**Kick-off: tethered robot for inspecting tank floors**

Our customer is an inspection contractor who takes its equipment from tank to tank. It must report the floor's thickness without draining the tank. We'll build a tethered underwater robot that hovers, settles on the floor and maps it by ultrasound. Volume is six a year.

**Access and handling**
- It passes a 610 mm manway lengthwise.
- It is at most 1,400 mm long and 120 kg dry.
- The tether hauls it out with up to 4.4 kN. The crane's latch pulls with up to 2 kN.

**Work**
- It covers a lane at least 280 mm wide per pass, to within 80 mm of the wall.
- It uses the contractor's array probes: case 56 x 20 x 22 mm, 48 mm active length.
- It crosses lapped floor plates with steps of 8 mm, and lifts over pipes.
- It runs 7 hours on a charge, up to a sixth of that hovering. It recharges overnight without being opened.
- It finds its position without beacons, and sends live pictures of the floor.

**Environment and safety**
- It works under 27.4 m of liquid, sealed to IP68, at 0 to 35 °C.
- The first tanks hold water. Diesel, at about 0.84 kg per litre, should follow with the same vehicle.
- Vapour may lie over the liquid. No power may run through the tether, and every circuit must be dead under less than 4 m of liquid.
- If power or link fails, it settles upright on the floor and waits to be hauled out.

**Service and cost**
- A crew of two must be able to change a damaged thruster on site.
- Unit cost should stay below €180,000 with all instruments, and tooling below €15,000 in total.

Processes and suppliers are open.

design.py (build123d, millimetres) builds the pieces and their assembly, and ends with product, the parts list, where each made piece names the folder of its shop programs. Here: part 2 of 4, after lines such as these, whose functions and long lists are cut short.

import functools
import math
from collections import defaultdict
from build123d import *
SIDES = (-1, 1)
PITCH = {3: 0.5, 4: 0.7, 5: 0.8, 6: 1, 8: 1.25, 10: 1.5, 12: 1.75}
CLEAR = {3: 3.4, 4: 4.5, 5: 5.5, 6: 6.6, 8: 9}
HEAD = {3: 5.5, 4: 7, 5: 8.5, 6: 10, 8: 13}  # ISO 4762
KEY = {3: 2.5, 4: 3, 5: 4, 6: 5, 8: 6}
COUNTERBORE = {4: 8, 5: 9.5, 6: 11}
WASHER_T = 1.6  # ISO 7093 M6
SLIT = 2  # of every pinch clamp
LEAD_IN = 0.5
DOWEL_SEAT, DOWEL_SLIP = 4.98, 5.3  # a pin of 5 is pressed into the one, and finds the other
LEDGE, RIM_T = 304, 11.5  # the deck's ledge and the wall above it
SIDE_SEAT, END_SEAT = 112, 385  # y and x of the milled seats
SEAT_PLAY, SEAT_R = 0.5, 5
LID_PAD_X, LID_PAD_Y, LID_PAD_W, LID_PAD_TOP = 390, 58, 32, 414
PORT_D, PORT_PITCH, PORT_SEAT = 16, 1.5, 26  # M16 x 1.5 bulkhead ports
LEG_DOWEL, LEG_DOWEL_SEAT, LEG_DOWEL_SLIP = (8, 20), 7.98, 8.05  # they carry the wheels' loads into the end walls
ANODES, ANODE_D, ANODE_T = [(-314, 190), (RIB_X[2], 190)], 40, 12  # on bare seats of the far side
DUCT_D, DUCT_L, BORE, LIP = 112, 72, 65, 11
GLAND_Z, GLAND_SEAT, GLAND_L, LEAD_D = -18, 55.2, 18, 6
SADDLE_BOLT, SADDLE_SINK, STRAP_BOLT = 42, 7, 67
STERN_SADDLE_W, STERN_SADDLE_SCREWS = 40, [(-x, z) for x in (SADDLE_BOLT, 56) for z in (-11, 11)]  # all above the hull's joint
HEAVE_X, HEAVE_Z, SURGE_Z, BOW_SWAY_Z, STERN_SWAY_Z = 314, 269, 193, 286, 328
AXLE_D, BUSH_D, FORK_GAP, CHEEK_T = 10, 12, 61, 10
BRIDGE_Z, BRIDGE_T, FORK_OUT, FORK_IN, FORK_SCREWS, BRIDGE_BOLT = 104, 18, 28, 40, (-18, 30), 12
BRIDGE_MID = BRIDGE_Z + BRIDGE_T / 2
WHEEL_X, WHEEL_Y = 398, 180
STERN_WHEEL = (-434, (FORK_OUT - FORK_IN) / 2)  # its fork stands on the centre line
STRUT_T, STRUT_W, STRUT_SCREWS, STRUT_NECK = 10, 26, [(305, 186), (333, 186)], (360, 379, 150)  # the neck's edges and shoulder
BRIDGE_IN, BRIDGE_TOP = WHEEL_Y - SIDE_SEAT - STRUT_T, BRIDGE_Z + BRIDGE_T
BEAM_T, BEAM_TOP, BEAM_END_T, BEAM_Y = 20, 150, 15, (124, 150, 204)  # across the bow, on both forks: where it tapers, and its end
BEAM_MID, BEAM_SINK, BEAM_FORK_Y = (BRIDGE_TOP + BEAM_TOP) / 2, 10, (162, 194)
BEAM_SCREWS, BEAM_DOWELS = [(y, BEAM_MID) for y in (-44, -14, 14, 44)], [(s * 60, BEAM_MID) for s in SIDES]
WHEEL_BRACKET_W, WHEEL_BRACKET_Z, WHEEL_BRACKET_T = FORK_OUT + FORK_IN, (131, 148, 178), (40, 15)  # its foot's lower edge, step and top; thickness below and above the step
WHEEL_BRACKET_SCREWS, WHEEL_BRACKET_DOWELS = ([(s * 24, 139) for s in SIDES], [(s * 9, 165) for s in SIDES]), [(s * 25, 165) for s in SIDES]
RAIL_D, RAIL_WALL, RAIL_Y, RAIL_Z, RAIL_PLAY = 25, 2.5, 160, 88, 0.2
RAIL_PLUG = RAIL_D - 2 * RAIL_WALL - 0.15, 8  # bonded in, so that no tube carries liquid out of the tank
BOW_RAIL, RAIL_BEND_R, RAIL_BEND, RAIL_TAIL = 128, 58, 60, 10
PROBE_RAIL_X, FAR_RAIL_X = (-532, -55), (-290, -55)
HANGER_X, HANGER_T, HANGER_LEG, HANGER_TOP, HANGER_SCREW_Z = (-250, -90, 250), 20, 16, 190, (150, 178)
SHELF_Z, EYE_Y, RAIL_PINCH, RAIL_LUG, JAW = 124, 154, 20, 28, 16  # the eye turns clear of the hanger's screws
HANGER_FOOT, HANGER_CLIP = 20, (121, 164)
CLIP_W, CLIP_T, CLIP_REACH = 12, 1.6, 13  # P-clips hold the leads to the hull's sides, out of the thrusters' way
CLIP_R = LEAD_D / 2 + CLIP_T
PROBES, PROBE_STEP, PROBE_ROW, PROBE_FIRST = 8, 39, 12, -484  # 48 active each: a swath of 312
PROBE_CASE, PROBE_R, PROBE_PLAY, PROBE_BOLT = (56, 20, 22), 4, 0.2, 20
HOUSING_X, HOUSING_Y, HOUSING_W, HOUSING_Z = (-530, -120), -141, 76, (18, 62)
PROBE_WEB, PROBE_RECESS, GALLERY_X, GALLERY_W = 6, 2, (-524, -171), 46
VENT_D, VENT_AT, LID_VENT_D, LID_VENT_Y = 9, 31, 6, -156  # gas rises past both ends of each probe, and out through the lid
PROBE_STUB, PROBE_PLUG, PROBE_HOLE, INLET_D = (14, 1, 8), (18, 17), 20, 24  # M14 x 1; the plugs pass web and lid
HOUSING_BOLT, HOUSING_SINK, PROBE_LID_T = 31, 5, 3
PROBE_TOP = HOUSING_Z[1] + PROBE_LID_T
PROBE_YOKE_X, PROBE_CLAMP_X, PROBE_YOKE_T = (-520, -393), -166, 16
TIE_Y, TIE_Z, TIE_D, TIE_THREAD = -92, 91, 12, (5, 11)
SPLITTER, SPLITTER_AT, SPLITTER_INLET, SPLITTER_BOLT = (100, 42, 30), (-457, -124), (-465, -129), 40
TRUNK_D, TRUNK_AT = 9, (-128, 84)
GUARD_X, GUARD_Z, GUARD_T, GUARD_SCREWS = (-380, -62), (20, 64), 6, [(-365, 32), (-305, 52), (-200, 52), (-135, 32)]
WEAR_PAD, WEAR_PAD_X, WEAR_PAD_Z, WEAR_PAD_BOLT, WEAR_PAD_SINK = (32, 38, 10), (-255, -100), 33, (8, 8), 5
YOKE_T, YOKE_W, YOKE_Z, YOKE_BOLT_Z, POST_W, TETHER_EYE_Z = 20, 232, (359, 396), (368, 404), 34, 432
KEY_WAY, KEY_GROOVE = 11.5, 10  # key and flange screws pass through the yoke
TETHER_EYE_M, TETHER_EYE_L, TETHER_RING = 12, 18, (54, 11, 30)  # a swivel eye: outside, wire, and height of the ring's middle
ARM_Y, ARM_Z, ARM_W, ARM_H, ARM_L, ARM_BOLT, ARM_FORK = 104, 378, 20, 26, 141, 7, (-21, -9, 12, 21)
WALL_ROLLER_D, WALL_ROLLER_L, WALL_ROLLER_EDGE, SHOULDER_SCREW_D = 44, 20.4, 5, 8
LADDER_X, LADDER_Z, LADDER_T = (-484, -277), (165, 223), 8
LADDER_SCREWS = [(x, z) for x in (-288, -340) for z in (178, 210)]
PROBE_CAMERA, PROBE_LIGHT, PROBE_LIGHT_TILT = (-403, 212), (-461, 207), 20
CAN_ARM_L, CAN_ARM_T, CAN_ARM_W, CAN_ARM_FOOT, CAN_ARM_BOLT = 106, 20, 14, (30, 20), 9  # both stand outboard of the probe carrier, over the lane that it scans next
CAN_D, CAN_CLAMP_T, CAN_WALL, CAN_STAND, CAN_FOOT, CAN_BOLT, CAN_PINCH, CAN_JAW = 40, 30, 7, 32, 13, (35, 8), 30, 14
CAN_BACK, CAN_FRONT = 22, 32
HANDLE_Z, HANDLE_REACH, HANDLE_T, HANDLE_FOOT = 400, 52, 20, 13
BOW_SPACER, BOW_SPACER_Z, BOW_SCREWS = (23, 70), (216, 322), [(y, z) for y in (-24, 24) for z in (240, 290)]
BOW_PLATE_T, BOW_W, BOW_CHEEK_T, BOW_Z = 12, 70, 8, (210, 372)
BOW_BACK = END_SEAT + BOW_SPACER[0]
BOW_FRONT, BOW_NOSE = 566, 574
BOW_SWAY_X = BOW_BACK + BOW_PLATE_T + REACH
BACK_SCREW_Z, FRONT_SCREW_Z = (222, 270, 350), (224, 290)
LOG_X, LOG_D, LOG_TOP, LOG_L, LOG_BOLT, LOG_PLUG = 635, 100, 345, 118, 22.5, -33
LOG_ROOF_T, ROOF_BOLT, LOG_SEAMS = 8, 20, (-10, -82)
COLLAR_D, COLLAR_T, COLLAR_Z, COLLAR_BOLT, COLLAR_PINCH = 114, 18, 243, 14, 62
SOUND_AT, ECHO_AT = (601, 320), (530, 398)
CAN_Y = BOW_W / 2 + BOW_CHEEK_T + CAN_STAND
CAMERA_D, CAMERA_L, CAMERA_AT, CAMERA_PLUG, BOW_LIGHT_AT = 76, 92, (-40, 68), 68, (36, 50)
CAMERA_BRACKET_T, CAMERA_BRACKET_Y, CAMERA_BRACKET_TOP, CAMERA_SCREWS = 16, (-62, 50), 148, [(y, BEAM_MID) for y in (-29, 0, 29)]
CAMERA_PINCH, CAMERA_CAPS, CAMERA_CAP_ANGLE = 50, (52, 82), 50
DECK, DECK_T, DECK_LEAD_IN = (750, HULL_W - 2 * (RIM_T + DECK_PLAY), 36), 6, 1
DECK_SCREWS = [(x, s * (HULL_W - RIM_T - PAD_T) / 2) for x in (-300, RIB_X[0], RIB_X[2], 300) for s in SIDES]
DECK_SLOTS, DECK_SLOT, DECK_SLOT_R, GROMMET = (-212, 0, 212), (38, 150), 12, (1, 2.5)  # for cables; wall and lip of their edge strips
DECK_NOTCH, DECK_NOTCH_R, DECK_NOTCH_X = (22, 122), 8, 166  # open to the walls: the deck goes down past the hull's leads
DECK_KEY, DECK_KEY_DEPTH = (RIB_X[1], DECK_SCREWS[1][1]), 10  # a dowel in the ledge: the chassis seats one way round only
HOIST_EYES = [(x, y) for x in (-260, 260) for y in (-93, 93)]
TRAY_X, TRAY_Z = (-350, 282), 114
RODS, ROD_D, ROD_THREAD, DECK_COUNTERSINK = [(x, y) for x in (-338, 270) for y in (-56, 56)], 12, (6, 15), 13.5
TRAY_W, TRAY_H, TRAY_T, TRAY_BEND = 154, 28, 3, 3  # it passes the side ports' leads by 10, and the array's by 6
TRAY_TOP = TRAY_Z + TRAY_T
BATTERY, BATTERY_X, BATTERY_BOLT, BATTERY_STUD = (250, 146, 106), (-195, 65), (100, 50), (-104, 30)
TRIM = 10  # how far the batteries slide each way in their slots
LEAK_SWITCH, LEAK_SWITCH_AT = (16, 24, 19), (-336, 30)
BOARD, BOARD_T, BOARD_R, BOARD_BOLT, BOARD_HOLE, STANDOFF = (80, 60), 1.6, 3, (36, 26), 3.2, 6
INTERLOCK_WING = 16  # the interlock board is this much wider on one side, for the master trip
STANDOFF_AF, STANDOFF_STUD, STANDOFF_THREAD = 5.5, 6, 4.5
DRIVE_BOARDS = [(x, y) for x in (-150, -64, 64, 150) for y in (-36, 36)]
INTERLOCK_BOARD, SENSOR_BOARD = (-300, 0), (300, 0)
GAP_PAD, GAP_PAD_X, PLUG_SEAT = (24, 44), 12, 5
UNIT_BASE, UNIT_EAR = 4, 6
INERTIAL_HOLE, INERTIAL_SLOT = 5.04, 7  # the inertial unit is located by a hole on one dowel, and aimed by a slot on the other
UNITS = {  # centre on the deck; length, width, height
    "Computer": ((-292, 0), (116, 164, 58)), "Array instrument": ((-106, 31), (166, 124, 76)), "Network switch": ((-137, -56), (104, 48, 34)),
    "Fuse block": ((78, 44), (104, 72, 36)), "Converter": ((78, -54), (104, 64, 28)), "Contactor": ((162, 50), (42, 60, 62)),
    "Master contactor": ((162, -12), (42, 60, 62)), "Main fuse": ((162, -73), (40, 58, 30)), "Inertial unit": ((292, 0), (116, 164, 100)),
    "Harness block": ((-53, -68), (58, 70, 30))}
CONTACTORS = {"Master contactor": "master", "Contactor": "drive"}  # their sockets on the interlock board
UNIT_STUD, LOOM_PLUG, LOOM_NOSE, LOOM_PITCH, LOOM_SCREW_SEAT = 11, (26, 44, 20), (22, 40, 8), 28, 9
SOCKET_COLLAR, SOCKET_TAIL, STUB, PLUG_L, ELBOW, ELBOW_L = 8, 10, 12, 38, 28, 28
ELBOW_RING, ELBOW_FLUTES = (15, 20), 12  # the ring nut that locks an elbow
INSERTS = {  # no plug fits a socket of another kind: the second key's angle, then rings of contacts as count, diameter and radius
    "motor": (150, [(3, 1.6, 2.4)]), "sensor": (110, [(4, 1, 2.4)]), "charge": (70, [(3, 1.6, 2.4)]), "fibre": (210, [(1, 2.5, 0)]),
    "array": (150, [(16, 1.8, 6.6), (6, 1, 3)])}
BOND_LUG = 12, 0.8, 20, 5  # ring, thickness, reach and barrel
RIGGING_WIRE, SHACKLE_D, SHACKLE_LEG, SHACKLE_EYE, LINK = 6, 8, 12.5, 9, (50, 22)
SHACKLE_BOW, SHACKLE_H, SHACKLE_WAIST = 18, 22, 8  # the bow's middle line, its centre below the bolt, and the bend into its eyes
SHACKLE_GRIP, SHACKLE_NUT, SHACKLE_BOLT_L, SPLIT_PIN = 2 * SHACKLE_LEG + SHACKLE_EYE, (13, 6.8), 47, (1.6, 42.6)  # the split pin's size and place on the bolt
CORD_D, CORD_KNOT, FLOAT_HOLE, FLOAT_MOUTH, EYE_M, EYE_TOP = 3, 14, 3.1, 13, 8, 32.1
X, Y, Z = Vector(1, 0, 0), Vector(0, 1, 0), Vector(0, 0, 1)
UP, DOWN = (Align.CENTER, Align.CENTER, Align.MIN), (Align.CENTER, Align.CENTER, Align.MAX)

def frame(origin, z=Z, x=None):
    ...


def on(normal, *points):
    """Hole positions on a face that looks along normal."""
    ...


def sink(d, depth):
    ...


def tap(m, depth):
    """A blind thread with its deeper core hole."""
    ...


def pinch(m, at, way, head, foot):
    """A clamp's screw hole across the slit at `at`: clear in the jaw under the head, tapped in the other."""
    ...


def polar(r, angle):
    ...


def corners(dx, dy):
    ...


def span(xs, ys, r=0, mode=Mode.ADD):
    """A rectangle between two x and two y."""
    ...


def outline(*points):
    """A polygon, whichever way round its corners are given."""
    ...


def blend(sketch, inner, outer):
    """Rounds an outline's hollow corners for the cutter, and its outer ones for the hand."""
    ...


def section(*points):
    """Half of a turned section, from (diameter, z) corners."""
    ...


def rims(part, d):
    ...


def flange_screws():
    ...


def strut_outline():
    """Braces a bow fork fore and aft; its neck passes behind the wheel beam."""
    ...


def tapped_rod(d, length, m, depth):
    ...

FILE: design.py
def make_fork_bridge():
    """Origin over the wheel's middle; +x points to the hull. The wheel beam lies on its top."""
    with BuildPart() as bridge:
        with BuildSketch():
            span((-FORK_OUT, BRIDGE_IN), (-FORK_GAP / 2, FORK_GAP / 2), 3)
        extrude(amount=BRIDGE_T / 2, both=True)
        with on(Z, *[(WHEEL_Y - y, 0, BRIDGE_T / 2) for y in BEAM_FORK_Y]):
            sink(6, BRIDGE_T)
        for s in SIDES:
            with on(s * Y, *[(x, s * FORK_GAP / 2, 0) for x in FORK_SCREWS]):
                tap(5, 11.5)
        with on(X, *[(BRIDGE_IN, s * BRIDGE_BOLT, 0) for s in SIDES]):
            tap(6, 12)
    return bridge.part


def make_wheel_beam():
    """Lies on both bow forks, and is dowelled to the bow wall, which z = 0 faces; x and y are the robot's y and z."""
    (full, thin, end), low = BEAM_Y, BRIDGE_TOP + BEAM_END_T
    half = [(full, BEAM_TOP), (thin, low), (end, low), (end, BRIDGE_TOP)]
    with BuildPart() as beam:
        with BuildSketch() as plate:
            outline(*half, *[(-y, z) for y, z in half[::-1]])
            blend(plate, 10, 3)
            for points, d in ((BEAM_DOWELS, LEG_DOWEL_SLIP), (CAMERA_SCREWS, 6)):
                with Locations(*points):
                    Circle(d / 2, mode=Mode.SUBTRACT)
        extrude(amount=BEAM_T)
        with on(Z, *[(*p, BEAM_T) for p in BEAM_SCREWS]):
            sink(COUNTERBORE[6], BEAM_SINK)
            sink(CLEAR[6], BEAM_T)
        with on(Y, *[(s * y, low, WHEEL_X - END_SEAT) for s in SIDES for y in BEAM_FORK_Y]):
            sink(CLEAR[6], BEAM_END_T)
    return beam.part


def make_wheel_strut():
    shape = strut_outline()
    with BuildPart() as strut:
        with BuildSketch():
            add(shape)
            with Locations(*STRUT_SCREWS, *[(WHEEL_X + s * BRIDGE_BOLT, BRIDGE_MID) for s in SIDES]):
                Circle(CLEAR[6] / 2, mode=Mode.SUBTRACT)
        extrude(amount=STRUT_T / 2, both=True)
    return strut.part


def make_wheel_bracket():
    """The stern fork's bridge and its foot on the hull, in one piece; x = 0 is the hull's seat, y the robot's z."""
    (sole, step, top), (thick, thin) = WHEEL_BRACKET_Z, WHEEL_BRACKET_T
    aft, fore = (STERN_WHEEL[0] + END_SEAT + s * FORK_GAP / 2 for s in SIDES)
    with BuildPart() as bracket:
        with BuildSketch() as side:
            outline((aft, BRIDGE_Z), (fore, BRIDGE_Z), (fore, sole), (0, sole), (0, top), (-thin, top), (-thin, step), (-thick, step), (-thick, BRIDGE_TOP), (aft, BRIDGE_TOP))
            blend(side, 8.5, 1)
        extrude(amount=WHEEL_BRACKET_W / 2, both=True)
        for points, d, depth in (*zip(WHEEL_BRACKET_SCREWS, [CLEAR[6]] * 2, WHEEL_BRACKET_T), (WHEEL_BRACKET_DOWELS, LEG_DOWEL_SLIP, thin)):
            with on(X, *[(0, z, y) for y, z in points]):
                sink(d, depth)
        for s, x in zip(SIDES, (aft, fore)):
            with on(s * X, *[(x, BRIDGE_MID, -STERN_WHEEL[1] - y) for y in FORK_SCREWS]):
                tap(5, 11.5)
    return bracket.part


# ---------------------------------------------------------------- rails and probe carrier
def make_bow_rail():
    with BuildPart() as rail:
        with BuildLine(Plane.XZ):
            run = Line((0, 0), (-BOW_RAIL, 0))
            turn = JernArc((-BOW_RAIL, 0), (-1, 0), RAIL_BEND_R, -RAIL_BEND)
            Line(turn @ 1, turn @ 1 + (turn % 1) * RAIL_TAIL)
        with BuildSketch(Plane.YZ):
            Circle(RAIL_D / 2)
            Circle(RAIL_D / 2 - RAIL_WALL, mode=Mode.SUBTRACT)
        sweep()
    return rail.part


def straight_rail(xs):
    with BuildPart() as rail:
        with BuildSketch(Plane.YZ):
            Circle(RAIL_D / 2)
            Circle(RAIL_D / 2 - RAIL_WALL, mode=Mode.SUBTRACT)
        extrude(amount=xs[1] - xs[0])
        chamfer(rims(rail, RAIL_D), LEAD_IN)  # for the hand, and into the clamps
    return rail.part


def make_probe_rail():
    return straight_rail(PROBE_RAIL_X)


def make_far_rail():
    return straight_rail(FAR_RAIL_X)


def make_rail_plug():
    with BuildPart() as plug:
        Cylinder(RAIL_PLUG[0] / 2, RAIL_PLUG[1], align=DOWN)
        chamfer(plug.edges().sort_by(Axis.Z)[0], LEAD_IN)
    return plug.part


def clamp_bore(part, d, thick, at=(0, 0), way=X):
    """A clamp's bore with its lead-ins, and the slit that runs out of it."""
    with Locations(at):
        Cylinder(d / 2, thick, mode=Mode.SUBTRACT)
    chamfer(rims(part, d), LEAD_IN)
    with Locations(frame((*at, 0), Z, way)):
        Box(d / 2 + 25, SLIT, thick, align=(Align.MIN, Align.CENTER, Align.CENTER), mode=Mode.SUBTRACT)


def make_rail_hanger():
    """Origin on the rail; +x points away from the hull."""
    wall, top, shelf = SIDE_SEAT - RAIL_Y, HANGER_TOP - RAIL_Z, SHELF_Z - RAIL_Z
    with BuildPart() as hanger:
        with BuildSketch() as plate:
            outline((wall, 4), (wall, top), (wall + HANGER_LEG, top), (wall + HANGER_LEG, shelf), (7, shelf), (9, JAW),
                    (RAIL_LUG, JAW), (RAIL_LUG, -HANGER_FOOT), (-20, -HANGER_FOOT))
            blend(plate, 5.5, 3)
        extrude(amount=HANGER_T / 2, both=True)
        clamp_bore(hanger, RAIL_D + RAIL_PLAY, HANGER_T)
        pinch(6, (RAIL_PINCH, 0, 0), Y, JAW, HANGER_FOOT)
        with on(-X, *[(wall, z - RAIL_Z, 0) for z in HANGER_SCREW_Z]):
            sink(CLEAR[6], HANGER_LEG)
        with on(Y, (EYE_Y - RAIL_Y, shelf, 0)):
            tap(EYE_M, 15.5)
        with on(Z, (HANGER_CLIP[0] - RAIL_Y, HANGER_CLIP[1] - RAIL_Z, HANGER_T / 2)):  # takes a P-clip on either side
            sink(6, HANGER_T)
    return hanger.part


def probe_grip(wide):
    """Hangs the probe housing from the rail; the wide one also frames the splitter."""
    base, inner, tie = PROBE_TOP - RAIL_Z, -HOUSING_Y - RAIL_Y - HOUSING_W / 2, (-TIE_Y - RAIL_Y, TIE_Z - RAIL_Z)
    with BuildPart() as grip:
        with BuildSketch() as plate:
            if wide:
                outline((RAIL_LUG, base), (RAIL_LUG, JAW + 2), (-16, JAW + 2), (-28, 12), (tie[0] - 9, 12), (tie[0] - 9, -8), (inner, base))
                with Locations((-TRUNK_AT[0] - RAIL_Y, TRUNK_AT[1] - RAIL_Z + JAW)):  # the trunk is laid in from above
                    SlotCenterToCenter(2 * JAW, TRUNK_D + 3, rotation=90, mode=Mode.SUBTRACT)
            else:
                outline((RAIL_LUG, base), (RAIL_LUG, JAW + 2), (-16, JAW + 2), (-30, base + 15), (inner, base + 15), (inner, base))
            blend(plate, 5.5, 3)
        extrude(amount=PROBE_YOKE_T / 2, both=True)
        clamp_bore(grip, RAIL_D + RAIL_PLAY, PROBE_YOKE_T)
        pinch(6, (RAIL_PINCH + 1, 0, 0), Y, JAW + 2, -base)
        with on(-Y, *[(-HOUSING_Y - RAIL_Y + s * HOUSING_BOLT, base, 0) for s in SIDES]):
            tap(5, 9.5)
        if wide:
            with on(Z, (*tie, PROBE_YOKE_T / 2)):
                sink(CLEAR[5], PROBE_YOKE_T)
    return grip.part


def make_probe_yoke():
    return probe_grip(True)


def make_probe_clamp():
    return probe_grip(False)


TIE_L = PROBE_YOKE_X[1] - PROBE_YOKE_X[0] - PROBE_YOKE_T
PROBE_AT = [(PROBE_FIRST + k * PROBE_STEP, HOUSING_Y + (PROBE_ROW if k % 2 else -PROBE_ROW)) for k in range(PROBES)]
HOUSING_SCREWS = [(x, HOUSING_Y + s * HOUSING_BOLT) for x in (*PROBE_YOKE_X, PROBE_CLAMP_X) for s in SIDES]
HOUSING_SIDES = (HOUSING_Y - HOUSING_W / 2, HOUSING_Y + HOUSING_W / 2)
SPLITTER_SCREWS = [(SPLITTER_AT[0] + s * SPLITTER_BOLT, SPLITTER_AT[1] - 6) for s in SIDES]
PROBE_VENTS = [(x + s * VENT_AT, y) for x, y in PROBE_AT for s in SIDES]
LID_VENTS = [(x, LID_VENT_Y) for x, _ in PROBE_AT]
PROBE_SEAT = HOUSING_Z[0] + PROBE_RECESS + PROBE_CASE[2]


def make_tie_bar():
    return tapped_rod(TIE_D, TIE_L, *TIE_THREAD)


def probe_pockets():
    with BuildSketch(Plane.XY.offset(HOUSING_Z[0])) as pockets:
        with Locations(*PROBE_AT):
            RectangleRounded(PROBE_CASE[0] + 2 * PROBE_PLAY, PROBE_CASE[1] + 2 * PROBE_PLAY, PROBE_R + PROBE_PLAY)
    return pockets.sketch


def make_probe_housing():
    pockets = probe_pockets()
    with BuildPart() as housing:
        with BuildSketch(Plane.XY.offset(HOUSING_Z[0])):
            span(HOUSING_X, HOUSING_SIDES, 5)
        extrude(amount=HOUSING_Z[1] - HOUSING_Z[0])
        extrude(pockets, PROBE_SEAT - HOUSING_Z[0], mode=Mode.SUBTRACT)
        with BuildSketch(Plane.XY.offset(PROBE_SEAT + PROBE_WEB)):  # cable gallery
            span(GALLERY_X, (HOUSING_Y - GALLERY_W / 2, HOUSING_Y + GALLERY_W / 2), 9)
        extrude(amount=HOUSING_Z[1], mode=Mode.SUBTRACT)
        with on(-Z, *[(*p, PROBE_SEAT) for p in PROBE_AT]):
            sink(PROBE_HOLE, PROBE_WEB)
        with on(-Z, *[(x + s * PROBE_BOLT, y, PROBE_SEAT) for x, y in PROBE_AT for s in SIDES]):
            sink(CLEAR[3], PROBE_WEB)
        with on(-Z, *[(*p, HOUSING_Z[0]) for p in PROBE_VENTS]):
            sink(VENT_D, PROBE_SEAT + PROBE_WEB - HOUSING_Z[0])
        with on(-Z, *[(*p, HOUSING_Z[0]) for p in HOUSING_SCREWS]):
            sink(COUNTERBORE[5], HOUSING_SINK)
            sink(CLEAR[5], HOUSING_Z[1] - HOUSING_Z[0])
        with on(-Y, *[(x, HOUSING_SIDES[0], z) for x, z in GUARD_SCREWS]):
            tap(5, 11.5)
    return housing.part


def make_probe_lid():
    with BuildPart() as lid:
        with BuildSketch():
            span(HOUSING_X, HOUSING_SIDES, 5)
            for points, d in ((HOUSING_SCREWS, CLEAR[5]), (SPLITTER_SCREWS, CLEAR[4]), ([SPLITTER_INLET], INLET_D), (LID_VENTS, LID_VENT_D)):
                with Locations(*points):
                    Circle(d / 2, mode=Mode.SUBTRACT)
        extrude(amount=PROBE_LID_T)
    return lid.part


def make_probe_guard():
    with BuildPart() as guard:
        with BuildSketch():
            span(GUARD_X, GUARD_Z, 8)
            with Locations(*GUARD_SCREWS):
                Circle(CLEAR[5] / 2, mode=Mode.SUBTRACT)
            with Locations(*[(x + s * WEAR_PAD_BOLT[0], WEAR_PAD_Z + WEAR_PAD_BOLT[1]) for x in WEAR_PAD_X for s in SIDES]):
                Circle(2, mode=Mode.SUBTRACT)
        extrude(amount=GUARD_T)
    return guard.part


def make_wear_pad():
    with BuildPart() as pad:
        with BuildSketch():
            RectangleRounded(*WEAR_PAD[:2], 6)
        extrude(amount=WEAR_PAD[2])
        with on(Z, *[(s * WEAR_PAD_BOLT[0], WEAR_PAD_BOLT[1], WEAR_PAD[2]) for s in SIDES]):
            sink(COUNTERBORE[4], WEAR_PAD_SINK)
            sink(CLEAR[4], WEAR_PAD[2])
    return pad.part


# ---------------------------------------------------------------- stern
def yoke_key_ways():
    """The flange screws under the yoke, as (y, depth below its front face): the middle pair, and the outer pair."""
    under = sorted(((y, -LID_PAD_X - x) for x, y in flange_screws() if x < -LID_PAD_X), key=lambda p: abs(p[0]))
    return under[:2], under[2:]


def make_stern_yoke():
    """Carries tether, wall rollers and stern thruster, and comes off with the lid."""
    middle, outer = yoke_key_ways()
    with BuildPart() as yoke:
        with BuildSketch() as plate:
            for half, top in ((YOKE_W / 2, YOKE_Z[1]), (LID_PAD_Y + LID_PAD_W / 2, LID_PAD_TOP), (POST_W / 2, TETHER_EYE_Z + POST_W / 2)):
                span((-half, half), (YOKE_Z[0], top))
            blend(plate, 6.5, 6)
            for points, d in (([(s * LID_PAD_Y, z) for s in SIDES for z in YOKE_BOLT_Z], CLEAR[8]), ([(y, STERN_SWAY_Z - x) for x, y in STERN_SADDLE_SCREWS], 6),
                              ([(0, TETHER_EYE_Z)], TETHER_EYE_M), ([(y, ARM_Z + z) for y, z in corners(ARM_Y, ARM_BOLT)], CLEAR[5])):
                with Locations(*points):
                    Circle(d / 2, mode=Mode.SUBTRACT)
        extrude(amount=YOKE_T)
        with on(Y, *[(y, LID_PAD_TOP, YOKE_T - depth) for y, depth in middle]):
            sink(KEY_WAY, LID_PAD_TOP - YOKE_Z[0])
        with BuildSketch(Plane.XY.offset(YOKE_T)):
            for y, _ in outer:
                span((y - KEY_WAY / 2, y + KEY_WAY / 2), YOKE_Z)
        extrude(amount=-KEY_GROOVE, mode=Mode.SUBTRACT)
    return yoke.part


def make_roller_arm():
    """Origin on the yoke; +x points aft, +y up."""
    low, floor, ceiling, high = ARM_FORK
    throat = ARM_L - WALL_ROLLER_D / 2 - 5
    with BuildPart() as arm:
        with BuildSketch() as side:
            span((0, throat), (-ARM_H / 2, ARM_H / 2))
            span((throat - 10, ARM_L + 11), (low, high))
            span((throat, ARM_L + 11), (floor, ceiling), mode=Mode.SUBTRACT)
            blend(side, 4.5, 2)
        extrude(amount=ARM_W / 2, both=True)
        with on(Y, (ARM_L, high, 0)):
            sink(SHOULDER_SCREW_D + 0.1, high - ceiling)
            sink(6, high - low)
        with on(-X, *[(0, s * ARM_BOLT, 0) for s in SIDES]):
            tap(5, 14)
    return arm.part


def make_wall_roller():
    with BuildPart() as roller:
        Cylinder(WALL_ROLLER_D / 2, WALL_ROLLER_L)
        fillet(roller.edges().filter_by(GeomType.CIRCLE), WALL_ROLLER_EDGE)
        Cylinder(SHOULDER_SCREW_D / 2 + 0.1, WALL_ROLLER_L, mode=Mode.SUBTRACT)
    return roller.part


def can_clamp_screws(place):
    return [(place * Pos(-CAN_BOLT[0], CAN_FOOT - CAN_STAND, s * CAN_BOLT[1])).position for s in SIDES]


def can_arm_screws(place):
    return [(place * Pos(-CAN_ARM_L, s * CAN_ARM_BOLT, 0)).position for s in SIDES]


CAN_ARM_Y = -SIDE_SEAT - LADDER_T - CAN_ARM_L
PROBE_CAMERA_AT = frame((PROBE_CAMERA[0], CAN_ARM_Y, PROBE_CAMERA[1]), Z, Y)
PROBE_LIGHT_AT = Pos(PROBE_LIGHT[0], CAN_ARM_Y, PROBE_LIGHT[1]) * Rot(0, -PROBE_LIGHT_TILT, 90)
CAN_ARMS = PROBE_CAMERA_AT * Rot(0, 0, 180), PROBE_LIGHT_AT * Rot(0, 180, 0)  # their pinch screws face away from each other
SOUND_CLAMP = frame((SOUND_AT[0], -CAN_Y, SOUND_AT[1]), -Z, X)
ECHO_CLAMP = frame((ECHO_AT[0], CAN_Y, ECHO_AT[1]), -X, Z)


def make_camera_ladder():
    low = LADDER_Z[0]
    with BuildPart() as ladder:
        with BuildSketch():
            span(LADDER_X, LADDER_Z, 6)
            for xs, rows in (((-442, -422), (0, 1, 2)), ((-384, -354), (0, 1, 2)), ((-327, -301), (0, 2))):
                for row in rows:
                    with Locations((sum(xs) / 2, low + 13 + 16 * row)):
                        SlotOverall(xs[1] - xs[0], 8, mode=Mode.SUBTRACT)
            with Locations(*LADDER_SCREWS):
                Circle(CLEAR[6] / 2, mode=Mode.SUBTRACT)
            with Locations(*[(p.X, p.Z) for arm in CAN_ARMS for p in can_arm_screws(arm)]):
                Circle(CLEAR[5] / 2, mode=Mode.SUBTRACT)
        extrude(amount=LADDER_T)
    return ladder.part


def make_can_arm():
    """Holds a 40 can out from the ladder; its foot lies at -x."""
    wide, long = CAN_ARM_FOOT
    with BuildPart() as arm:
        with BuildSketch() as plate:
            Circle(CAN_D / 2 + CAN_WALL)
            span((0, CAN_PINCH + 7), (-CAN_JAW, CAN_JAW))
            span((-CAN_ARM_L, 0), (-CAN_ARM_W / 2, CAN_ARM_W / 2))
            span((-CAN_ARM_L, long - CAN_ARM_L), (-wide / 2, wide / 2))
            blend(plate, 4.2, 2)
        extrude(amount=CAN_ARM_T / 2, both=True)
        clamp_bore(arm, CAN_D + 0.1, CAN_ARM_T)
        pinch(5, (CAN_PINCH, 0, 0), Y, CAN_JAW, CAN_JAW)
        with on(-X, *[(-CAN_ARM_L, s * CAN_ARM_BOLT, 0) for s in SIDES]):
            tap(5, 13.5)
    return arm.part


def make_can_clamp():
    """Holds a 40 sensor can; its foot lies at -y."""
    with BuildPart() as clamp:
        with BuildSketch() as plate:
            Circle(CAN_D / 2 + CAN_WALL)
            span((0, CAN_PINCH + 7), (-CAN_JAW, CAN_JAW))
            outline((-CAN_BOLT[0] - 8, CAN_FOOT - CAN_STAND), (-CAN_BOLT[0] - 8, -CAN_STAND), (4, -CAN_STAND), (15, CAN_FOOT - CAN_STAND))
            blend(plate, 4.2, 2)
        extrude(amount=CAN_CLAMP_T / 2, both=True)
        clamp_bore(clamp, CAN_D + 0.1, CAN_CLAMP_T)
        pinch(5, (CAN_PINCH, 0, 0), Y, CAN_JAW, CAN_JAW)
        with on(-Y, *[(-CAN_BOLT[0], -CAN_STAND, s * CAN_BOLT[1]) for s in SIDES]):
            sink(CLEAR[5], CAN_FOOT)
    return clamp.part


# ---------------------------------------------------------------- bow
def make_bow_spacer():
    half = BOW_SPACER[1] / 2
    with BuildPart() as spacer:
        with BuildSketch():
            span((-half, half), BOW_SPACER_Z, SEAT_R + 1)
            span((-half + 8, half - 8), (BOW_SCREWS[0][1] + 12, BOW_SCREWS[1][1] - 12), 8, mode=Mode.SUBTRACT)
            with Locations(*BOW_SCREWS):
                Circle(CLEAR[6] / 2, mode=Mode.SUBTRACT)
        extrude(amount=BOW_SPACER[0])
    return spacer.part


def make_bow_back_plate():
    with BuildPart() as plate:
        with BuildSketch():
            span((-BOW_W / 2, BOW_W / 2), (BOW_Z[0] + 2, BOW_Z[1] - 6), 3)
            with Locations(*BOW_SCREWS):
                Circle(CLEAR[6] / 2, mode=Mode.SUBTRACT)
            with Locations(*[(0, BOW_SWAY_Z + s * SADDLE_BOLT) for s in SIDES]):
                Circle(3, mode=Mode.SUBTRACT)
        extrude(amount=BOW_PLATE_T)
        for s in SIDES:
            with on(s * X, *[(s * BOW_W / 2, z, BOW_PLATE_T / 2) for z in BACK_SCREW_Z]):
                tap(5, 14)
    return plate.part

def make_bow_front_plate():
    with BuildPart() as plate:
        with BuildSketch():
            span((-BOW_W / 2, BOW_W / 2), (BOW_Z[0] + 2, LOG_TOP), 3)
            span((-14, 14), (COLLAR_Z + 18, LOG_TOP - 22), 8, mode=Mode.SUBTRACT)
            with Locations(*[(s * COLLAR_BOLT, COLLAR_Z) for s in SIDES]):
                Circle(CLEAR[5] / 2, mode=Mode.SUBTRACT)
        extrude(amount=BOW_PLATE_T)
        for s in SIDES:
            with on(s * X, *[(s * BOW_W / 2, z, BOW_PLATE_T / 2) for z in FRONT_SCREW_Z]):
                tap(5, 14)
        with on(Y, *[(s * ROOF_BOLT, LOG_TOP, BOW_PLATE_T / 2) for s in SIDES]):
            tap(5, 14)
    return plate.part


CHEEK_SCREWS = [(BOW_BACK + BOW_PLATE_T / 2, z) for z in BACK_SCREW_Z] + [(BOW_FRONT - BOW_PLATE_T / 2, z) for z in FRONT_SCREW_Z]


def make_bow_cheek():
    low, high = BOW_Z
    with BuildPart() as cheek:
        with BuildSketch() as plate:
            outline((BOW_BACK + 0.2, low), (BOW_NOSE, low), (BOW_NOSE, high + 10), (BOW_NOSE - 24, high + 30), (BOW_SWAY_X + 24, high + 30),
                    (BOW_SWAY_X - 10, high), (BOW_BACK + 0.2, high - 10))
            blend(plate, 20, 8)
            with Locations((BOW_SWAY_X, BOW_SWAY_Z)):
                Circle(DUCT_D / 2 + 1, mode=Mode.SUBTRACT)
            with Locations(*CHEEK_SCREWS):
                Circle(CLEAR[5] / 2, mode=Mode.SUBTRACT)
            with Locations(*[(p.X, p.Z) for c in (SOUND_CLAMP, ECHO_CLAMP) for p in can_clamp_screws(c)]):
                Circle(2.5, mode=Mode.SUBTRACT)
        extrude(amount=BOW_CHEEK_T / 2, both=True)
    return cheek.part


def make_log_roof():
    """Origin on the velocity log's axis."""
    back, half = BOW_FRONT - BOW_PLATE_T - LOG_X, BOW_W / 2 - 1
    with BuildPart() as roof:
        with BuildSketch() as plate:
            span((back - 2, LOG_BOLT + 10), (-half, half))
            blend(plate, 0, 8)
            with Locations(*corners(LOG_BOLT, LOG_BOLT), *[(back + BOW_PLATE_T / 2, s * ROOF_BOLT) for s in SIDES]):
                Circle(CLEAR[5] / 2, mode=Mode.SUBTRACT)
            with Locations((LOG_PLUG, 0), (8, 0)):
                Circle(13, mode=Mode.SUBTRACT)
        extrude(amount=LOG_ROOF_T)
    return roof.part


def make_log_collar():
    foot = BOW_FRONT - LOG_X
    with BuildPart() as collar:
        with BuildSketch() as plate:
            Circle(COLLAR_D / 2)
            span((foot, 0), (-COLLAR_BOLT - 10, COLLAR_BOLT + 10))
            span((-CAN_JAW, CAN_JAW), (0, COLLAR_PINCH + 7))
            blend(plate, 5.5, 2)
        extrude(amount=COLLAR_T / 2, both=True)
        clamp_bore(collar, LOG_D + 0.1, COLLAR_T, way=Y)
        pinch(5, (0, COLLAR_PINCH + 1, 0), X, CAN_JAW, CAN_JAW)
        with on(-X, *[(foot, s * COLLAR_BOLT, 0) for s in SIDES]):
            tap(5, 15)
    return collar.part


def make_camera_bracket():
    (cy, cz), (ly, lz) = CAMERA_AT, BOW_LIGHT_AT
    with BuildPart() as bracket:
        with BuildSketch() as plate:
            span(CAMERA_BRACKET_Y, (lz, CAMERA_BRACKET_TOP))
            for at, d in ((CAMERA_AT, CAMERA_D), (BOW_LIGHT_AT, CAN_D)):
                with Locations(at):
                    Circle(d / 2 + CAN_WALL)
            span((cy - CAMERA_PINCH - 7, cy), (cz - CAN_JAW, cz + CAN_JAW))
            span((ly, ly + CAN_PINCH + 7), (lz - CAN_JAW, lz + CAN_JAW))
            span((cy, ly), (lz - 12, lz))
            blend(plate, 4.2, 3)
            with Locations(*CAMERA_SCREWS):
                Circle(CLEAR[6] / 2, mode=Mode.SUBTRACT)
        extrude(amount=CAMERA_BRACKET_T / 2, both=True)
        clamp_bore(bracket, CAMERA_D + 0.1, CAMERA_BRACKET_T, CAMERA_AT, -X)
        clamp_bore(bracket, CAN_D + 0.1, CAMERA_BRACKET_T, BOW_LIGHT_AT)
        pinch(5, (cy - CAMERA_PINCH, cz, 0), -Y, CAN_JAW, CAN_JAW)
        pinch(5, (ly + CAN_PINCH, lz, 0), -Y, CAN_JAW, CAN_JAW)
    return bracket.part


# ---------------------------------------------------------------- chassis
def unit_screws(name):
    (x, y), (length, width, _) = UNITS[name]
    spots = corners(length / 2 - UNIT_EAR, width / 2 - UNIT_EAR) if length > 60 else [(0, s * (width / 2 - UNIT_EAR)) for s in SIDES]
    return [(x + a, y + b) for a, b in spots]


def board_screws(at):
    return [(at[0] + a, at[1] + b) for a, b in corners(*BOARD_BOLT)]


BOARDS = DRIVE_BOARDS + [INTERLOCK_BOARD, SENSOR_BOARD]
BATTERY_SCREWS = [(x + a, b) for x in BATTERY_X for a, b in corners(*BATTERY_BOLT)]
INERTIAL_DOWELS = [(UNITS["Inertial unit"][0][0], s * (UNITS["Inertial unit"][1][1] / 2 - UNIT_EAR)) for s in SIDES]
ROD_L = LEDGE - TRAY_TOP
DECK_NOTCHES = [frame((s * x, s * y, 0), Z, s * out) for s in SIDES for x, y, out in ((DECK[0] / 2, 0, X), (DECK_NOTCH_X, DECK[1] / 2, Y))]


def deck_notches():
    with BuildSketch() as notches:
        with Locations(*DECK_NOTCHES):
            RectangleRounded(2 * DECK_NOTCH[0], DECK_NOTCH[1], DECK_NOTCH_R)
    return notches.sketch


def make_deck():
    notches = deck_notches()
    with BuildPart() as deck:
        with BuildSketch():
            RectangleRounded(*DECK)
            with Locations(*[(x, 0) for x in DECK_SLOTS]):
                RectangleRounded(*DECK_SLOT, DECK_SLOT_R, mode=Mode.SUBTRACT)
            for points, d in ((DECK_SCREWS + [DECK_KEY], CLEAR[5]), (INERTIAL_DOWELS, DOWEL_SEAT), ([p for name in UNITS for p in unit_screws(name)], 4),
                              ([p for at in BOARDS for p in board_screws(at)], 3)):
                with Locations(*points):
                    Circle(d / 2, mode=Mode.SUBTRACT)
        extrude(amount=DECK_T)
        chamfer(deck.faces().sort_by(Axis.Z)[0].outer_wire().edges(), DECK_LEAD_IN)
        extrude(notches, DECK_T, mode=Mode.SUBTRACT)
        with Locations(*[frame((*p, DECK_T)) for p in RODS], *[frame((*p, 0), -Z) for p in HOIST_EYES]):
            CounterSinkHole(CLEAR[6] / 2, DECK_COUNTERSINK / 2, DECK_T, counter_sink_angle=90)
    return deck.part


def make_battery_tray():
    with BuildPart() as tray:
        with BuildSketch(Plane.YZ.offset(TRAY_X[0])):
            span((-TRAY_W / 2, TRAY_W / 2), (0, 2 * TRAY_H), TRAY_BEND + TRAY_T)
            span((TRAY_T - TRAY_W / 2, TRAY_W / 2 - TRAY_T), (TRAY_T, 2 * TRAY_H), TRAY_BEND, mode=Mode.SUBTRACT)
            span((-TRAY_W, TRAY_W), (0, TRAY_H), mode=Mode.INTERSECT)
        extrude(amount=TRAY_X[1] - TRAY_X[0])
        with BuildSketch():
            with Locations(*BATTERY_SCREWS):
                SlotCenterToCenter(2 * TRIM, CLEAR[6])
        extrude(amount=TRAY_T, mode=Mode.SUBTRACT)
        with on(-Z, *[(*p, 0) for p in RODS]):
            sink(CLEAR[6], TRAY_T)
        with on(-Z, (*LEAK_SWITCH_AT, 0)):
            sink(CLEAR[4], TRAY_T)
    return tray.part


def make_tray_rod():
    return tapped_rod(ROD_D, ROD_L, *ROD_THREAD)


def bare_board(wing=0):
    with BuildPart() as board:
        with BuildSketch():
            span((-BOARD[0] / 2, BOARD[0] / 2), (-BOARD[1] / 2, BOARD[1] / 2 + wing), BOARD_R)
            with Locations(*corners(*BOARD_BOLT)):
                Circle(BOARD_HOLE / 2, mode=Mode.SUBTRACT)
        extrude(amount=BOARD_T)
    return board.part


def make_drive_board():
    return bare_board()


def make_interlock_board():
    return bare_board(INTERLOCK_WING)


def make_sensor_board():
    return bare_board()


# ---------------------------------------------------------------- bought parts
@functools.cache
def make_screw(m, length):
    """ISO 4762."""
    with BuildPart() as screw:
        Cylinder(m / 2, length, align=DOWN)
        Cylinder(HEAD[m] / 2, m, align=UP)
        rings = screw.edges().filter_by(GeomType.CIRCLE).sort_by(Axis.Z)
        chamfer([rings[0], rings[-1]], 0.1 * m)
        with BuildSketch(Plane.XY.offset(m)):
            RegularPolygon(KEY[m] / 2, 6, major_radius=False)
        extrude(amount=-0.55 * m, mode=Mode.SUBTRACT)
    return screw.part


def make_countersunk_screw():
    """ISO 10642 M6 x 16."""
    with BuildPart() as screw:
        revolve(section((0, 0), (13.4, 0), (6, -3.7), (6, -15.4), (4.8, -16), (0, -16)))
        with BuildSketch():
            RegularPolygon(2, 6, major_radius=False)
        extrude(amount=-2.5, mode=Mode.SUBTRACT)
    return screw.part


def make_shoulder_screw():
    with BuildPart() as screw:
        revolve(section((0, -11), (4.8, -11), (6, -10.4), (6, -2.6), (4.6, -2.6), (4.6, 0), (SHOULDER_SCREW_D, 0), (SHOULDER_SCREW_D, 30), (13, 30), (13, 35), (12, 35.5), (0, 35.5)))
        with BuildSketch(Plane.XY.offset(35.5)):
            RegularPolygon(2, 6, major_radius=False)
        extrude(amount=-3.3, mode=Mode.SUBTRACT)
    return screw.part


def make_set_screw(m, length):
    """ISO 4026."""
    with BuildPart() as screw:
        Cylinder(m / 2, length, align=DOWN)
        chamfer(screw.edges().sort_by(Axis.Z)[0], PITCH[m])
        with BuildSketch():
            RegularPolygon(m / 4, 6, major_radius=False)
        extrude(amount=-0.4 * m, mode=Mode.SUBTRACT)
    return screw.part


def make_pin(d, length):
    with BuildPart() as pin:
        Cylinder(d / 2, length, align=UP)
        chamfer(pin.edges().filter_by(GeomType.CIRCLE), d / 10)
    return pin.part


def make_washer():
    with BuildPart() as washer:
        revolve(section((CLEAR[6], 0), (18, 0), (18, WASHER_T), (CLEAR[6], WASHER_T)))
    return washer.part


def make_bush():
    with BuildPart() as bush:
        revolve(section((AXLE_D, 1), (18, 1), (18, 0), (BUSH_D, 0), (BUSH_D, -8.2), (BUSH_D - 1, -9), (AXLE_D, -9)))
    return bush.part


def make_standoff():
    with BuildPart() as standoff:
        Cylinder(0.59 * STANDOFF_AF, STANDOFF, align=UP)
        chamfer(standoff.edges().filter_by(GeomType.CIRCLE), 0.08 * STANDOFF_AF)
        with BuildSketch():
            RegularPolygon(STANDOFF_AF / 2, 6, major_radius=False, rotation=30)
        extrude(amount=STANDOFF, mode=Mode.INTERSECT)
        with Locations((0, 0, STANDOFF)):
            sink(3, STANDOFF_THREAD)
        Cylinder(1.5 - 0.65 * PITCH[3], 1.5 * PITCH[3], align=DOWN)  # undercut
        with Locations((0, 0, -1.5 * PITCH[3])):
            Cylinder(1.5, STANDOFF_STUD - 1.5 * PITCH[3], align=DOWN)
        chamfer(standoff.edges().group_by(Axis.Z)[0], 0.6 * PITCH[3])
    return standoff.part


def make_eye_bolt(m):
    """DIN 580; the ring lies in the xz plane."""
    collar, seat, length, outer = 2.5 * m, m - 2, 2 * m - 3, 4.5 * m
    with BuildPart() as eye:
        revolve(section((0, -length), (m - 1.6, -length), (m, 0.8 - length), (m, 0), (collar, 0), (collar, 0.45 * seat), (0.55 * m, seat), (0, seat)))
        with Locations(Location((0, 0, outer / 2 + 0.1), (90, 0, 0))):
            Torus((outer - m) / 2, m / 2)
    return eye.part


def make_swivel_eye():
    """Its ring, in the xz plane, turns on the screw into the line of the pull; drawn as one piece"""
    m, (outer, wire, middle) = TETHER_EYE_M, TETHER_RING
    with BuildPart() as eye:
        revolve(section((0, -TETHER_EYE_L), (m - 2, -TETHER_EYE_L), (m, 1 - TETHER_EYE_L), (m, 0), (32, 0), (32, 7), (26, 12), (18, 12), (18, 20), (0, 20)))
        with Locations(Location((0, 0, middle), (90, 0, 0))):
            Torus((outer - wire) / 2, wire / 2)
        with BuildSketch(Plane.XY.offset(20)):
            RegularPolygon(4, 6, major_radius=False)
        extrude(amount=-5, mode=Mode.SUBTRACT)
    return eye.part


def make_eye_nut():
    """DIN 582 M6; the ring lies in the xz plane."""
    with BuildPart() as nut:
        revolve(section((0, 0), (20, 0), (20, 3), (12, 8.5), (0, 8.5)))
        with Locations(Location((0, 0, 18.1), (90, 0, 0))):
            Torus(14, 4)
        Cylinder(3, 12, align=UP, mode=Mode.SUBTRACT)
    return nut.part


def make_anode():
    with BuildPart() as anode:
        Cone(ANODE_D / 2, ANODE_D / 2 - 2, ANODE_T, align=UP)
        fillet(anode.edges().sort_by(Axis.Z)[-1], 3)
        Cylinder(CLEAR[6] / 2, ANODE_T, align=UP, mode=Mode.SUBTRACT)
    return anode.part


def make_bonding_lug():
    ring, thick, reach, barrel = BOND_LUG
    with BuildPart() as lug:
        with BuildSketch():
            Circle(ring / 2)
            span((0, ring), (0.5 - barrel / 2, barrel / 2 - 0.5))
            Circle(CLEAR[6] / 2, mode=Mode.SUBTRACT)
        extrude(amount=thick)
        with on(X, (reach, 0, barrel / 2 + 0.1)):
            Cylinder(barrel / 2, reach / 2, align=DOWN)
    return lug.part


def make_handle():
    """Bridge handle: its feet stand on z = 0."""
    with BuildPart() as handle:
        with BuildSketch(Plane.XZ):
            span((-LID_PAD_Y - 13, LID_PAD_Y + 13), (-HANDLE_REACH, HANDLE_REACH), 30)
            span((13 - LID_PAD_Y, LID_PAD_Y - 13), (18 - HANDLE_REACH, HANDLE_REACH - 18), 14, mode=Mode.SUBTRACT)
        extrude(amount=HANDLE_T / 2, both=True)
        fillet(handle.edges().group_by(Axis.Y)[0] + handle.edges().group_by(Axis.Y)[-1], 6)
        split(bisect_by=Plane.XY)
        with on(Z, *[(s * LID_PAD_Y, 0, HANDLE_REACH) for s in SIDES]):
            sink(14, HANDLE_REACH - HANDLE_FOOT)
            sink(CLEAR[8], HANDLE_REACH)
    return handle.part


def stub(kind="sensor", d=PORT_D):
    """The threaded shell that a cable plug screws onto, with its two keys and its contacts."""
    angle, rings = INSERTS[kind]
    Cylinder(d / 2, STUB, align=UP)
    with Locations((0, 0, STUB)):
        sink(d - 6, 7)
        with Locations(*[Rot(0, 0, a) * Pos(d / 2 - 3, 0, 0) for a in (0, angle)]):
            Box(2, 2, 7, align=DOWN, mode=Mode.SUBTRACT)
    for count, contact, radius in rings:
        with PolarLocations(radius, count):
            Cylinder(contact / 2, STUB - 2, align=UP)


def port_body(d=PORT_D):
    """Thread, collar and O-ring groove of whatever is screwed into a port."""
    revolve(section((0, -SOCKET_TAIL), (d - 2, -SOCKET_TAIL), (d, 1 - SOCKET_TAIL), (d, 0), (d + 1.8, 0), (d + 1.8, 1.15), (d + 6, 1.15), (d + 6, 0), (d + 8, 0),
                    (d + 8, SOCKET_COLLAR), (0, SOCKET_COLLAR)))
    with Locations(*[(0, s * (d / 2 + 4), SOCKET_COLLAR) for s in SIDES]):
        Box(20, 2, 5, align=DOWN, mode=Mode.SUBTRACT)


def make_socket(kind, d=PORT_D):
    with BuildPart() as socket:
        port_body(d)
        with Locations((0, 0, SOCKET_COLLAR)):
            stub(kind, d)
    return socket.part


def make_port_fitting(d, height, mouth):
    with BuildPart() as fitting:
        port_body()
        with Locations((0, 0, SOCKET_COLLAR)):
            Cylinder(d / 2, height, align=UP)
        chamfer(fitting.edges().sort_by(Axis.Z)[-1], 1)
        with Locations((0, 0, SOCKET_COLLAR + height)):
            sink(mouth, 3)
    return fitting.part


def make_port_seal(d=PORT_D):
    with BuildPart() as seal:
        Torus(d / 2 + 1.75, 0.75)
    return seal.part


def make_plug(boot=PLUG_L):
    """Locking sleeve and boot; the keyed insert isn't drawn"""
    with BuildPart() as plug:
        revolve(section((PORT_D, 0), (22, 0), (22, 15), (20, 17), (16, 17), (12, boot), (0, boot), (0, STUB), (PORT_D, STUB)))
    return plug.part


def make_elbow_plug(d=PORT_D):
    """Its cable leaves along +x. However the socket's keys stand, the elbow is turned on the plug to any angle and locked by its ring nut; drawn as one piece"""
    low, high = ELBOW_RING
    with BuildPart() as plug:
        revolve(section((d, 0), (d + 6, 0), (d + 6, low - 2), (d + 2, low - 1), (d + 2, low), (d + 6, low), (d + 6, high), (d + 2, high), (d + 2, ELBOW + 4),
                        (d - 4, ELBOW + 8), (0, ELBOW + 8), (0, STUB), (d, STUB)))
        with Locations((0, 0, low)):
            with PolarLocations(d / 2 + 3.5, ELBOW_FLUTES, 180 / ELBOW_FLUTES):
                Cylinder(1.5, high - low, align=UP, mode=Mode.SUBTRACT)
        with on(X, (0, 0, ELBOW)):
            Cone(7, 5.5, ELBOW_L, align=UP)
    return plug.part


def make_cable_clip():
    """P-clip; its lead runs along y."""
    with BuildPart() as clip:
        with BuildSketch(Plane.XZ):
            span((-CLIP_W / 2, CLIP_REACH), (0, CLIP_T))
            with Locations((CLIP_REACH, CLIP_R)):
                Circle(CLIP_R)
                Circle(LEAD_D / 2 - 0.1, mode=Mode.SUBTRACT)
        extrude(amount=CLIP_W / 2, both=True)
        Cylinder(CLEAR[6] / 2, CLIP_T, align=UP, mode=Mode.SUBTRACT)
    return clip.part


def make_probe_plug():
    with BuildPart() as plug:
        Cylinder(PROBE_PLUG[0] / 2, PROBE_PLUG[1], align=UP)
        chamfer(plug.edges().sort_by(Axis.Z)[-1], 1)
        Cylinder(PROBE_STUB[0] / 2, PROBE_STUB[2], align=UP, mode=Mode.SUBTRACT)
    return plug.part


def make_velocity_log():
    with BuildPart() as log:
        Cylinder(LOG_D / 2, LOG_L, align=DOWN)
        chamfer(log.edges().sort_by(Axis.Z)[-1], 2)
        chamfer(log.edges().sort_by(Axis.Z)[0], 4)
        for z in LOG_SEAMS:
            revolve(section((LOG_D - 1.5, z), (LOG_D + 1, z), (LOG_D + 1, z - 1), (LOG_D - 1.5, z - 1)), mode=Mode.SUBTRACT)
        with PolarLocations(27, 4, 45):  # four transducers, 25 degrees from plumb
            with Locations(Location((0, 0, 8.5 - LOG_L), (0, -25, 0))):
                Cylinder(17, 20, align=DOWN, mode=Mode.SUBTRACT)
        with on(Z, *[(*p, 0) for p in corners(LOG_BOLT, LOG_BOLT)]):
            sink(5, 11)
        with Locations((LOG_PLUG, 0, 0)):
            Cylinder(11, 12, align=UP)
            with Locations((0, 0, 12)):
                stub()
    return log.part


def make_sound_sensor():
    """Sound-speed sensor: a reflector on three rods under the can."""
    with BuildPart() as sensor:
        revolve(section((0, 28), (CAN_D - 3, 28), (CAN_D, 26), (CAN_D, -46), (52, -46), (52, -54), (44, -56), (44, -64), (0, -64)))
        with Locations((0, 0, -64)):
            with PolarLocations(16, 3, 25):
                Cylinder(2.5, 48, align=DOWN)
        with Locations((0, 0, -112)):
            Cylinder(20, 6, align=DOWN)
        with Locations((0, 0, 28)):
            stub()
    return sensor.part


def make_echo_sounder():
    with BuildPart() as sounder:
        revolve(section((0, 42), (CAN_D - 3, 42), (CAN_D, 40), (CAN_D, -26), (50, -30), (50, -68), (46, -70), (42, -70), (42, -69), (0, -69)))
        with Locations((0, 0, 42)):
            stub()
    return sounder.part


def make_can(window):
    with BuildPart() as can:
        revolve(section((0, CAN_BACK), (CAN_D - 8, CAN_BACK), (CAN_D, CAN_BACK - 4), (CAN_D, 1 - CAN_FRONT), (CAN_D - 2, -CAN_FRONT), (window + 3, -CAN_FRONT),
                        (window, 2 - CAN_FRONT), (0, 2 - CAN_FRONT)))
        with Locations((0, 0, CAN_BACK)):
            stub()
    return can.part


def make_bow_camera():
    """Looks along +z through a dome; its plug stands at +x."""
    with BuildPart() as camera:
        Cylinder(CAMERA_D / 2, CAMERA_L, align=UP)
        chamfer(camera.edges().filter_by(GeomType.CIRCLE), 2)
        with Locations((0, 0, CAMERA_L - 22)):
            Sphere(CAMERA_D / 2 - 1)
        for z in CAMERA_CAPS:  # two screw caps in its side
            with Locations(Rot(0, 0, CAMERA_CAP_ANGLE) * frame((CAMERA_D / 2 + 3, 0, z), X)):
                Cylinder(5, 5, align=DOWN)
                sink(4, 2)
        with on(X, (CAMERA_D / 2 - 4, 0, CAMERA_PLUG)):
            Cylinder(11, 6, align=UP)
            with Locations((0, 0, 6)):
                stub()
    return camera.part


def make_probe():
    with BuildPart() as probe:
        with BuildSketch():
            RectangleRounded(*PROBE_CASE[:2], PROBE_R)
        extrude(amount=-PROBE_CASE[2])
        with on(Z, *[(s * PROBE_BOLT, 0, 0) for s in SIDES]):
            sink(3, 8)
        Cylinder(PROBE_STUB[0] / 2, PROBE_STUB[2], align=UP)
        with Locations((0, 0, PROBE_STUB[2])):
            sink(PROBE_STUB[0] - 3, 5)
        with Locations((0, 0, -PROBE_CASE[2])):  # the active face stands proud, and sheds bubbles
            Box(48, 12, 0.5, align=DOWN)
    return probe.part


def make_splitter():
    with BuildPart() as splitter:
        Box(*SPLITTER, align=UP)
        fillet(splitter.edges().filter_by(Axis.Z), 5)
        chamfer(splitter.edges().group_by(Axis.Z)[-1], 1.5)
        with on(-Z, *[(x - SPLITTER_AT[0], y - SPLITTER_AT[1], 0) for x, y in SPLITTER_SCREWS]):
            sink(4, 9)
    return splitter.part


def make_battery():
    with BuildPart() as battery:
        Box(*BATTERY, align=UP)
        fillet(battery.edges().filter_by(Axis.Z), 8)
        levels = battery.edges().group_by(Axis.Z)
        chamfer(levels[0] + levels[-1], 3)
        with Locations(*[(BATTERY_STUD[0], s * BATTERY_STUD[1], BATTERY[2]) for s in SIDES]):
            Cylinder(8, 4, align=UP)
            Cylinder(3, 12, align=UP)
        with on(-Z, *[(*p, 0) for p in corners(*BATTERY_BOLT)]):
            sink(6, 12)
    return battery.part


def make_leak_switch():
    with BuildPart() as switch:
        Box(*LEAK_SWITCH, align=DOWN)
        sink(4, 9)
    return switch.part


def edge_strip(length, width, radius):
    """Edge strip, as it lies round an opening of the deck."""
    wall, lip = GROMMET
    with BuildPart() as strip:
        with BuildSketch(Plane.XY.offset(-wall)):
            for out, mode in ((lip, Mode.ADD), (-wall, Mode.SUBTRACT)):
                RectangleRounded(length + 2 * out, width + 2 * out, radius + out, mode=mode)
        extrude(amount=DECK_T + 2 * wall)
        with BuildSketch():
            Rectangle(2 * length, 2 * width)
            RectangleRounded(length, width, radius, mode=Mode.SUBTRACT)
        extrude(amount=DECK_T, mode=Mode.SUBTRACT)
    return strip.part


def make_grommet():
    return edge_strip(*DECK_SLOT, DECK_SLOT_R)


def make_notch_strip():
    """It ends short of the hull's ledge."""
    ring = edge_strip(2 * DECK_NOTCH[0], DECK_NOTCH[1], DECK_NOTCH_R)
    with BuildPart() as strip:
        add(ring)
        split(bisect_by=Plane.YZ.offset(DECK_NOTCH_R + 2 - DECK_NOTCH[0]), keep=Keep.BOTTOM)
    return strip.part


def make_gap_pad():
    with BuildPart() as pad:
        Box(*GAP_PAD, STANDOFF, align=UP)
    return pad.part


def loom_nose(end, play=0):
    """A plug's nose in plan. Its cut corner is the key: the stern's is the mirror of the bow's, so neither enters the other's socket either way round."""
    x, y = LOOM_NOSE[0] / 2 + play, LOOM_NOSE[1] / 2 + play
    outline((-end * x, -y), (end * x, -y), (end * x, y - 5), (end * (x - 5), y), (-end * x, y))


def make_loom_plug(end):
    with BuildPart() as plug:
        with BuildSketch():
            loom_nose(end)
        extrude(amount=-LOOM_NOSE[2])
        chamfer(plug.edges().group_by(Axis.Z)[0], LEAD_IN)
        Box(*LOOM_PLUG, align=UP)
        with Locations((0, 0, LOOM_PLUG[2])):
            sink(COUNTERBORE[4], LOOM_PLUG[2] - LOOM_SCREW_SEAT)
            sink(CLEAR[4], LOOM_PLUG[2] + LOOM_NOSE[2])
    return plug.part


def make_unit(name):
    """A boxed unit on its base flange."""
    (x, y), (length, width, height) = UNITS[name]
    body = width - 4 * UNIT_EAR
    with BuildPart() as unit:
        with BuildSketch():
            RectangleRounded(length, width, 4)
            with Locations(*[(a - x, b - y) for a, b in unit_screws(name)]):
                Circle(CLEAR[4] / 2, mode=Mode.SUBTRACT)
            if name == "Inertial unit":
                hole, slot = [(a - x, b - y) for a, b in INERTIAL_DOWELS]
                with Locations(hole):
                    Circle(INERTIAL_HOLE / 2, mode=Mode.SUBTRACT)
                with Locations(slot):
                    SlotOverall(INERTIAL_SLOT, INERTIAL_HOLE, rotation=90, mode=Mode.SUBTRACT)
        extrude(amount=UNIT_BASE)
        if name in CONTACTORS:
            Cylinder(length / 2 - 2, height - 12, align=UP)
        else:
            Box(length, body, height - 12 * (name == "Main fuse"), align=UP)
        chamfer(unit.edges().group_by(Axis.Z)[-1], 2)
        if name in (*CONTACTORS, "Main fuse"):  # two studs
            with Locations(*[(0, s * UNIT_STUD, 0) for s in SIDES]):
                Cylinder(4, height, align=UP)
        elif name == "Harness block":  # two sockets, each with the thread for its plug's jack screw
            with BuildSketch(Plane.XY.offset(height)):
                for end in SIDES:
                    with Locations((end * LOOM_PITCH / 2, 0)):
                        loom_nose(end, 0.2)
            extrude(amount=-LOOM_NOSE[2], mode=Mode.SUBTRACT)
            with on(Z, *[(s * LOOM_PITCH / 2, 0, height - LOOM_NOSE[2]) for s in SIDES]):
                sink(4, 10)
        elif name == "Fuse block":  # ten blade fuses
            with Locations((0, 0, height)):
                with GridLocations(16, 22, 5, 2):
                    Box(5, 16, 8, align=UP)
        elif name != "Inertial unit":  # cooling grooves
            with Locations((0, 0, height)):
                with GridLocations(1, 10, 1, int(body / 10) - 1):
                    Box(length, 5, 6, align=DOWN, mode=Mode.SUBTRACT)
    return unit.part


def make_shackle():
    """Its bolt lies along x at z = 0, and its bow hangs below."""
    flare = math.degrees(math.acos((SHACKLE_LEG + SHACKLE_WAIST) / (SHACKLE_BOW + SHACKLE_WAIST)))
    waist = polar(SHACKLE_BOW + SHACKLE_WAIST, flare)[1] - SHACKLE_H
    with BuildPart() as shackle:
        with BuildLine(Plane.XZ):
            Polyline((-SHACKLE_LEG, 0), (-SHACKLE_LEG, waist))
            CenterArc((-SHACKLE_LEG - SHACKLE_WAIST, waist), SHACKLE_WAIST, 0, -flare)
            CenterArc((0, -SHACKLE_H), SHACKLE_BOW, 180 - flare, 180 + 2 * flare)
            CenterArc((SHACKLE_LEG + SHACKLE_WAIST, waist), SHACKLE_WAIST, 180 + flare, -flare)
            Polyline((SHACKLE_LEG, waist), (SHACKLE_LEG, 0))
        with BuildSketch(Plane.XY):
            with Locations((-SHACKLE_LEG, 0)):
                Circle(SHACKLE_D / 2)
        sweep()
        with on(X, *[(s * SHACKLE_LEG, 0, 0) for s in SIDES]):
            Cylinder(SHACKLE_D, SHACKLE_EYE)
            Cylinder(SHACKLE_D / 2 + 0.2, SHACKLE_EYE, mode=Mode.SUBTRACT)
    return shackle.part


def make_shackle_pin():
    """A bolt with a cross hole beyond its nut."""
    with BuildPart() as pin:
        Cylinder(SHACKLE_D / 2, SHACKLE_BOLT_L, align=DOWN)
        chamfer(pin.edges().sort_by(Axis.Z)[0], LEAD_IN)
        with BuildSketch():
            RegularPolygon(SHACKLE_NUT[0] / 2, 6, major_radius=False)
        extrude(amount=5.3)
        with on(X, (0, 0, -SPLIT_PIN[1])):
            Cylinder(SPLIT_PIN[0] / 2, 2 * SHACKLE_D, mode=Mode.SUBTRACT)
    return pin.part


def make_shackle_nut():
    """ISO 4032."""
    across, thick = SHACKLE_NUT
    with BuildPart() as nut:
        Cylinder(0.59 * across, thick, align=UP)
        chamfer(nut.edges().filter_by(GeomType.CIRCLE), 0.08 * across)
        with BuildSketch():
            RegularPolygon(across / 2, 6, major_radius=False)
        extrude(amount=thick, mode=Mode.INTERSECT)
        Cylinder(SHACKLE_D / 2, thick, align=UP, mode=Mode.SUBTRACT)
    return nut.part


def make_split_pin():
    """ISO 1234, along x through the bolt; its two legs, spread, are drawn as a cross piece"""
    wire, reach = SPLIT_PIN[0] / 2 - 0.05, SHACKLE_D / 2 + 0.1
    with BuildPart() as pin:
        with on(X, (0, 0, 0)):
            Cylinder(wire, 2 * reach + wire)
        with Locations((reach + 1.3, 0, 0)):
            Torus(1, 0.4)
        with Locations((-reach - wire / 2, 0, 0)):
            Box(wire, SHACKLE_D + 1, 2 * wire + 0.1)
    return pin.part


def make_long_link():
    """z = 0 is the middle of its lower bend's wire."""
    with BuildSketch(Plane.YZ) as line:
        with Locations((0, LINK[0] / 2)):
            SlotOverall(*LINK, rotation=90)
    path = line.sketch.face().outer_wire()
    with BuildPart() as link:
        with BuildSketch(Plane(path @ 0, z_dir=path % 0)):
            Circle(RIGGING_WIRE / 2)
        sweep(path=path)
    return link.part
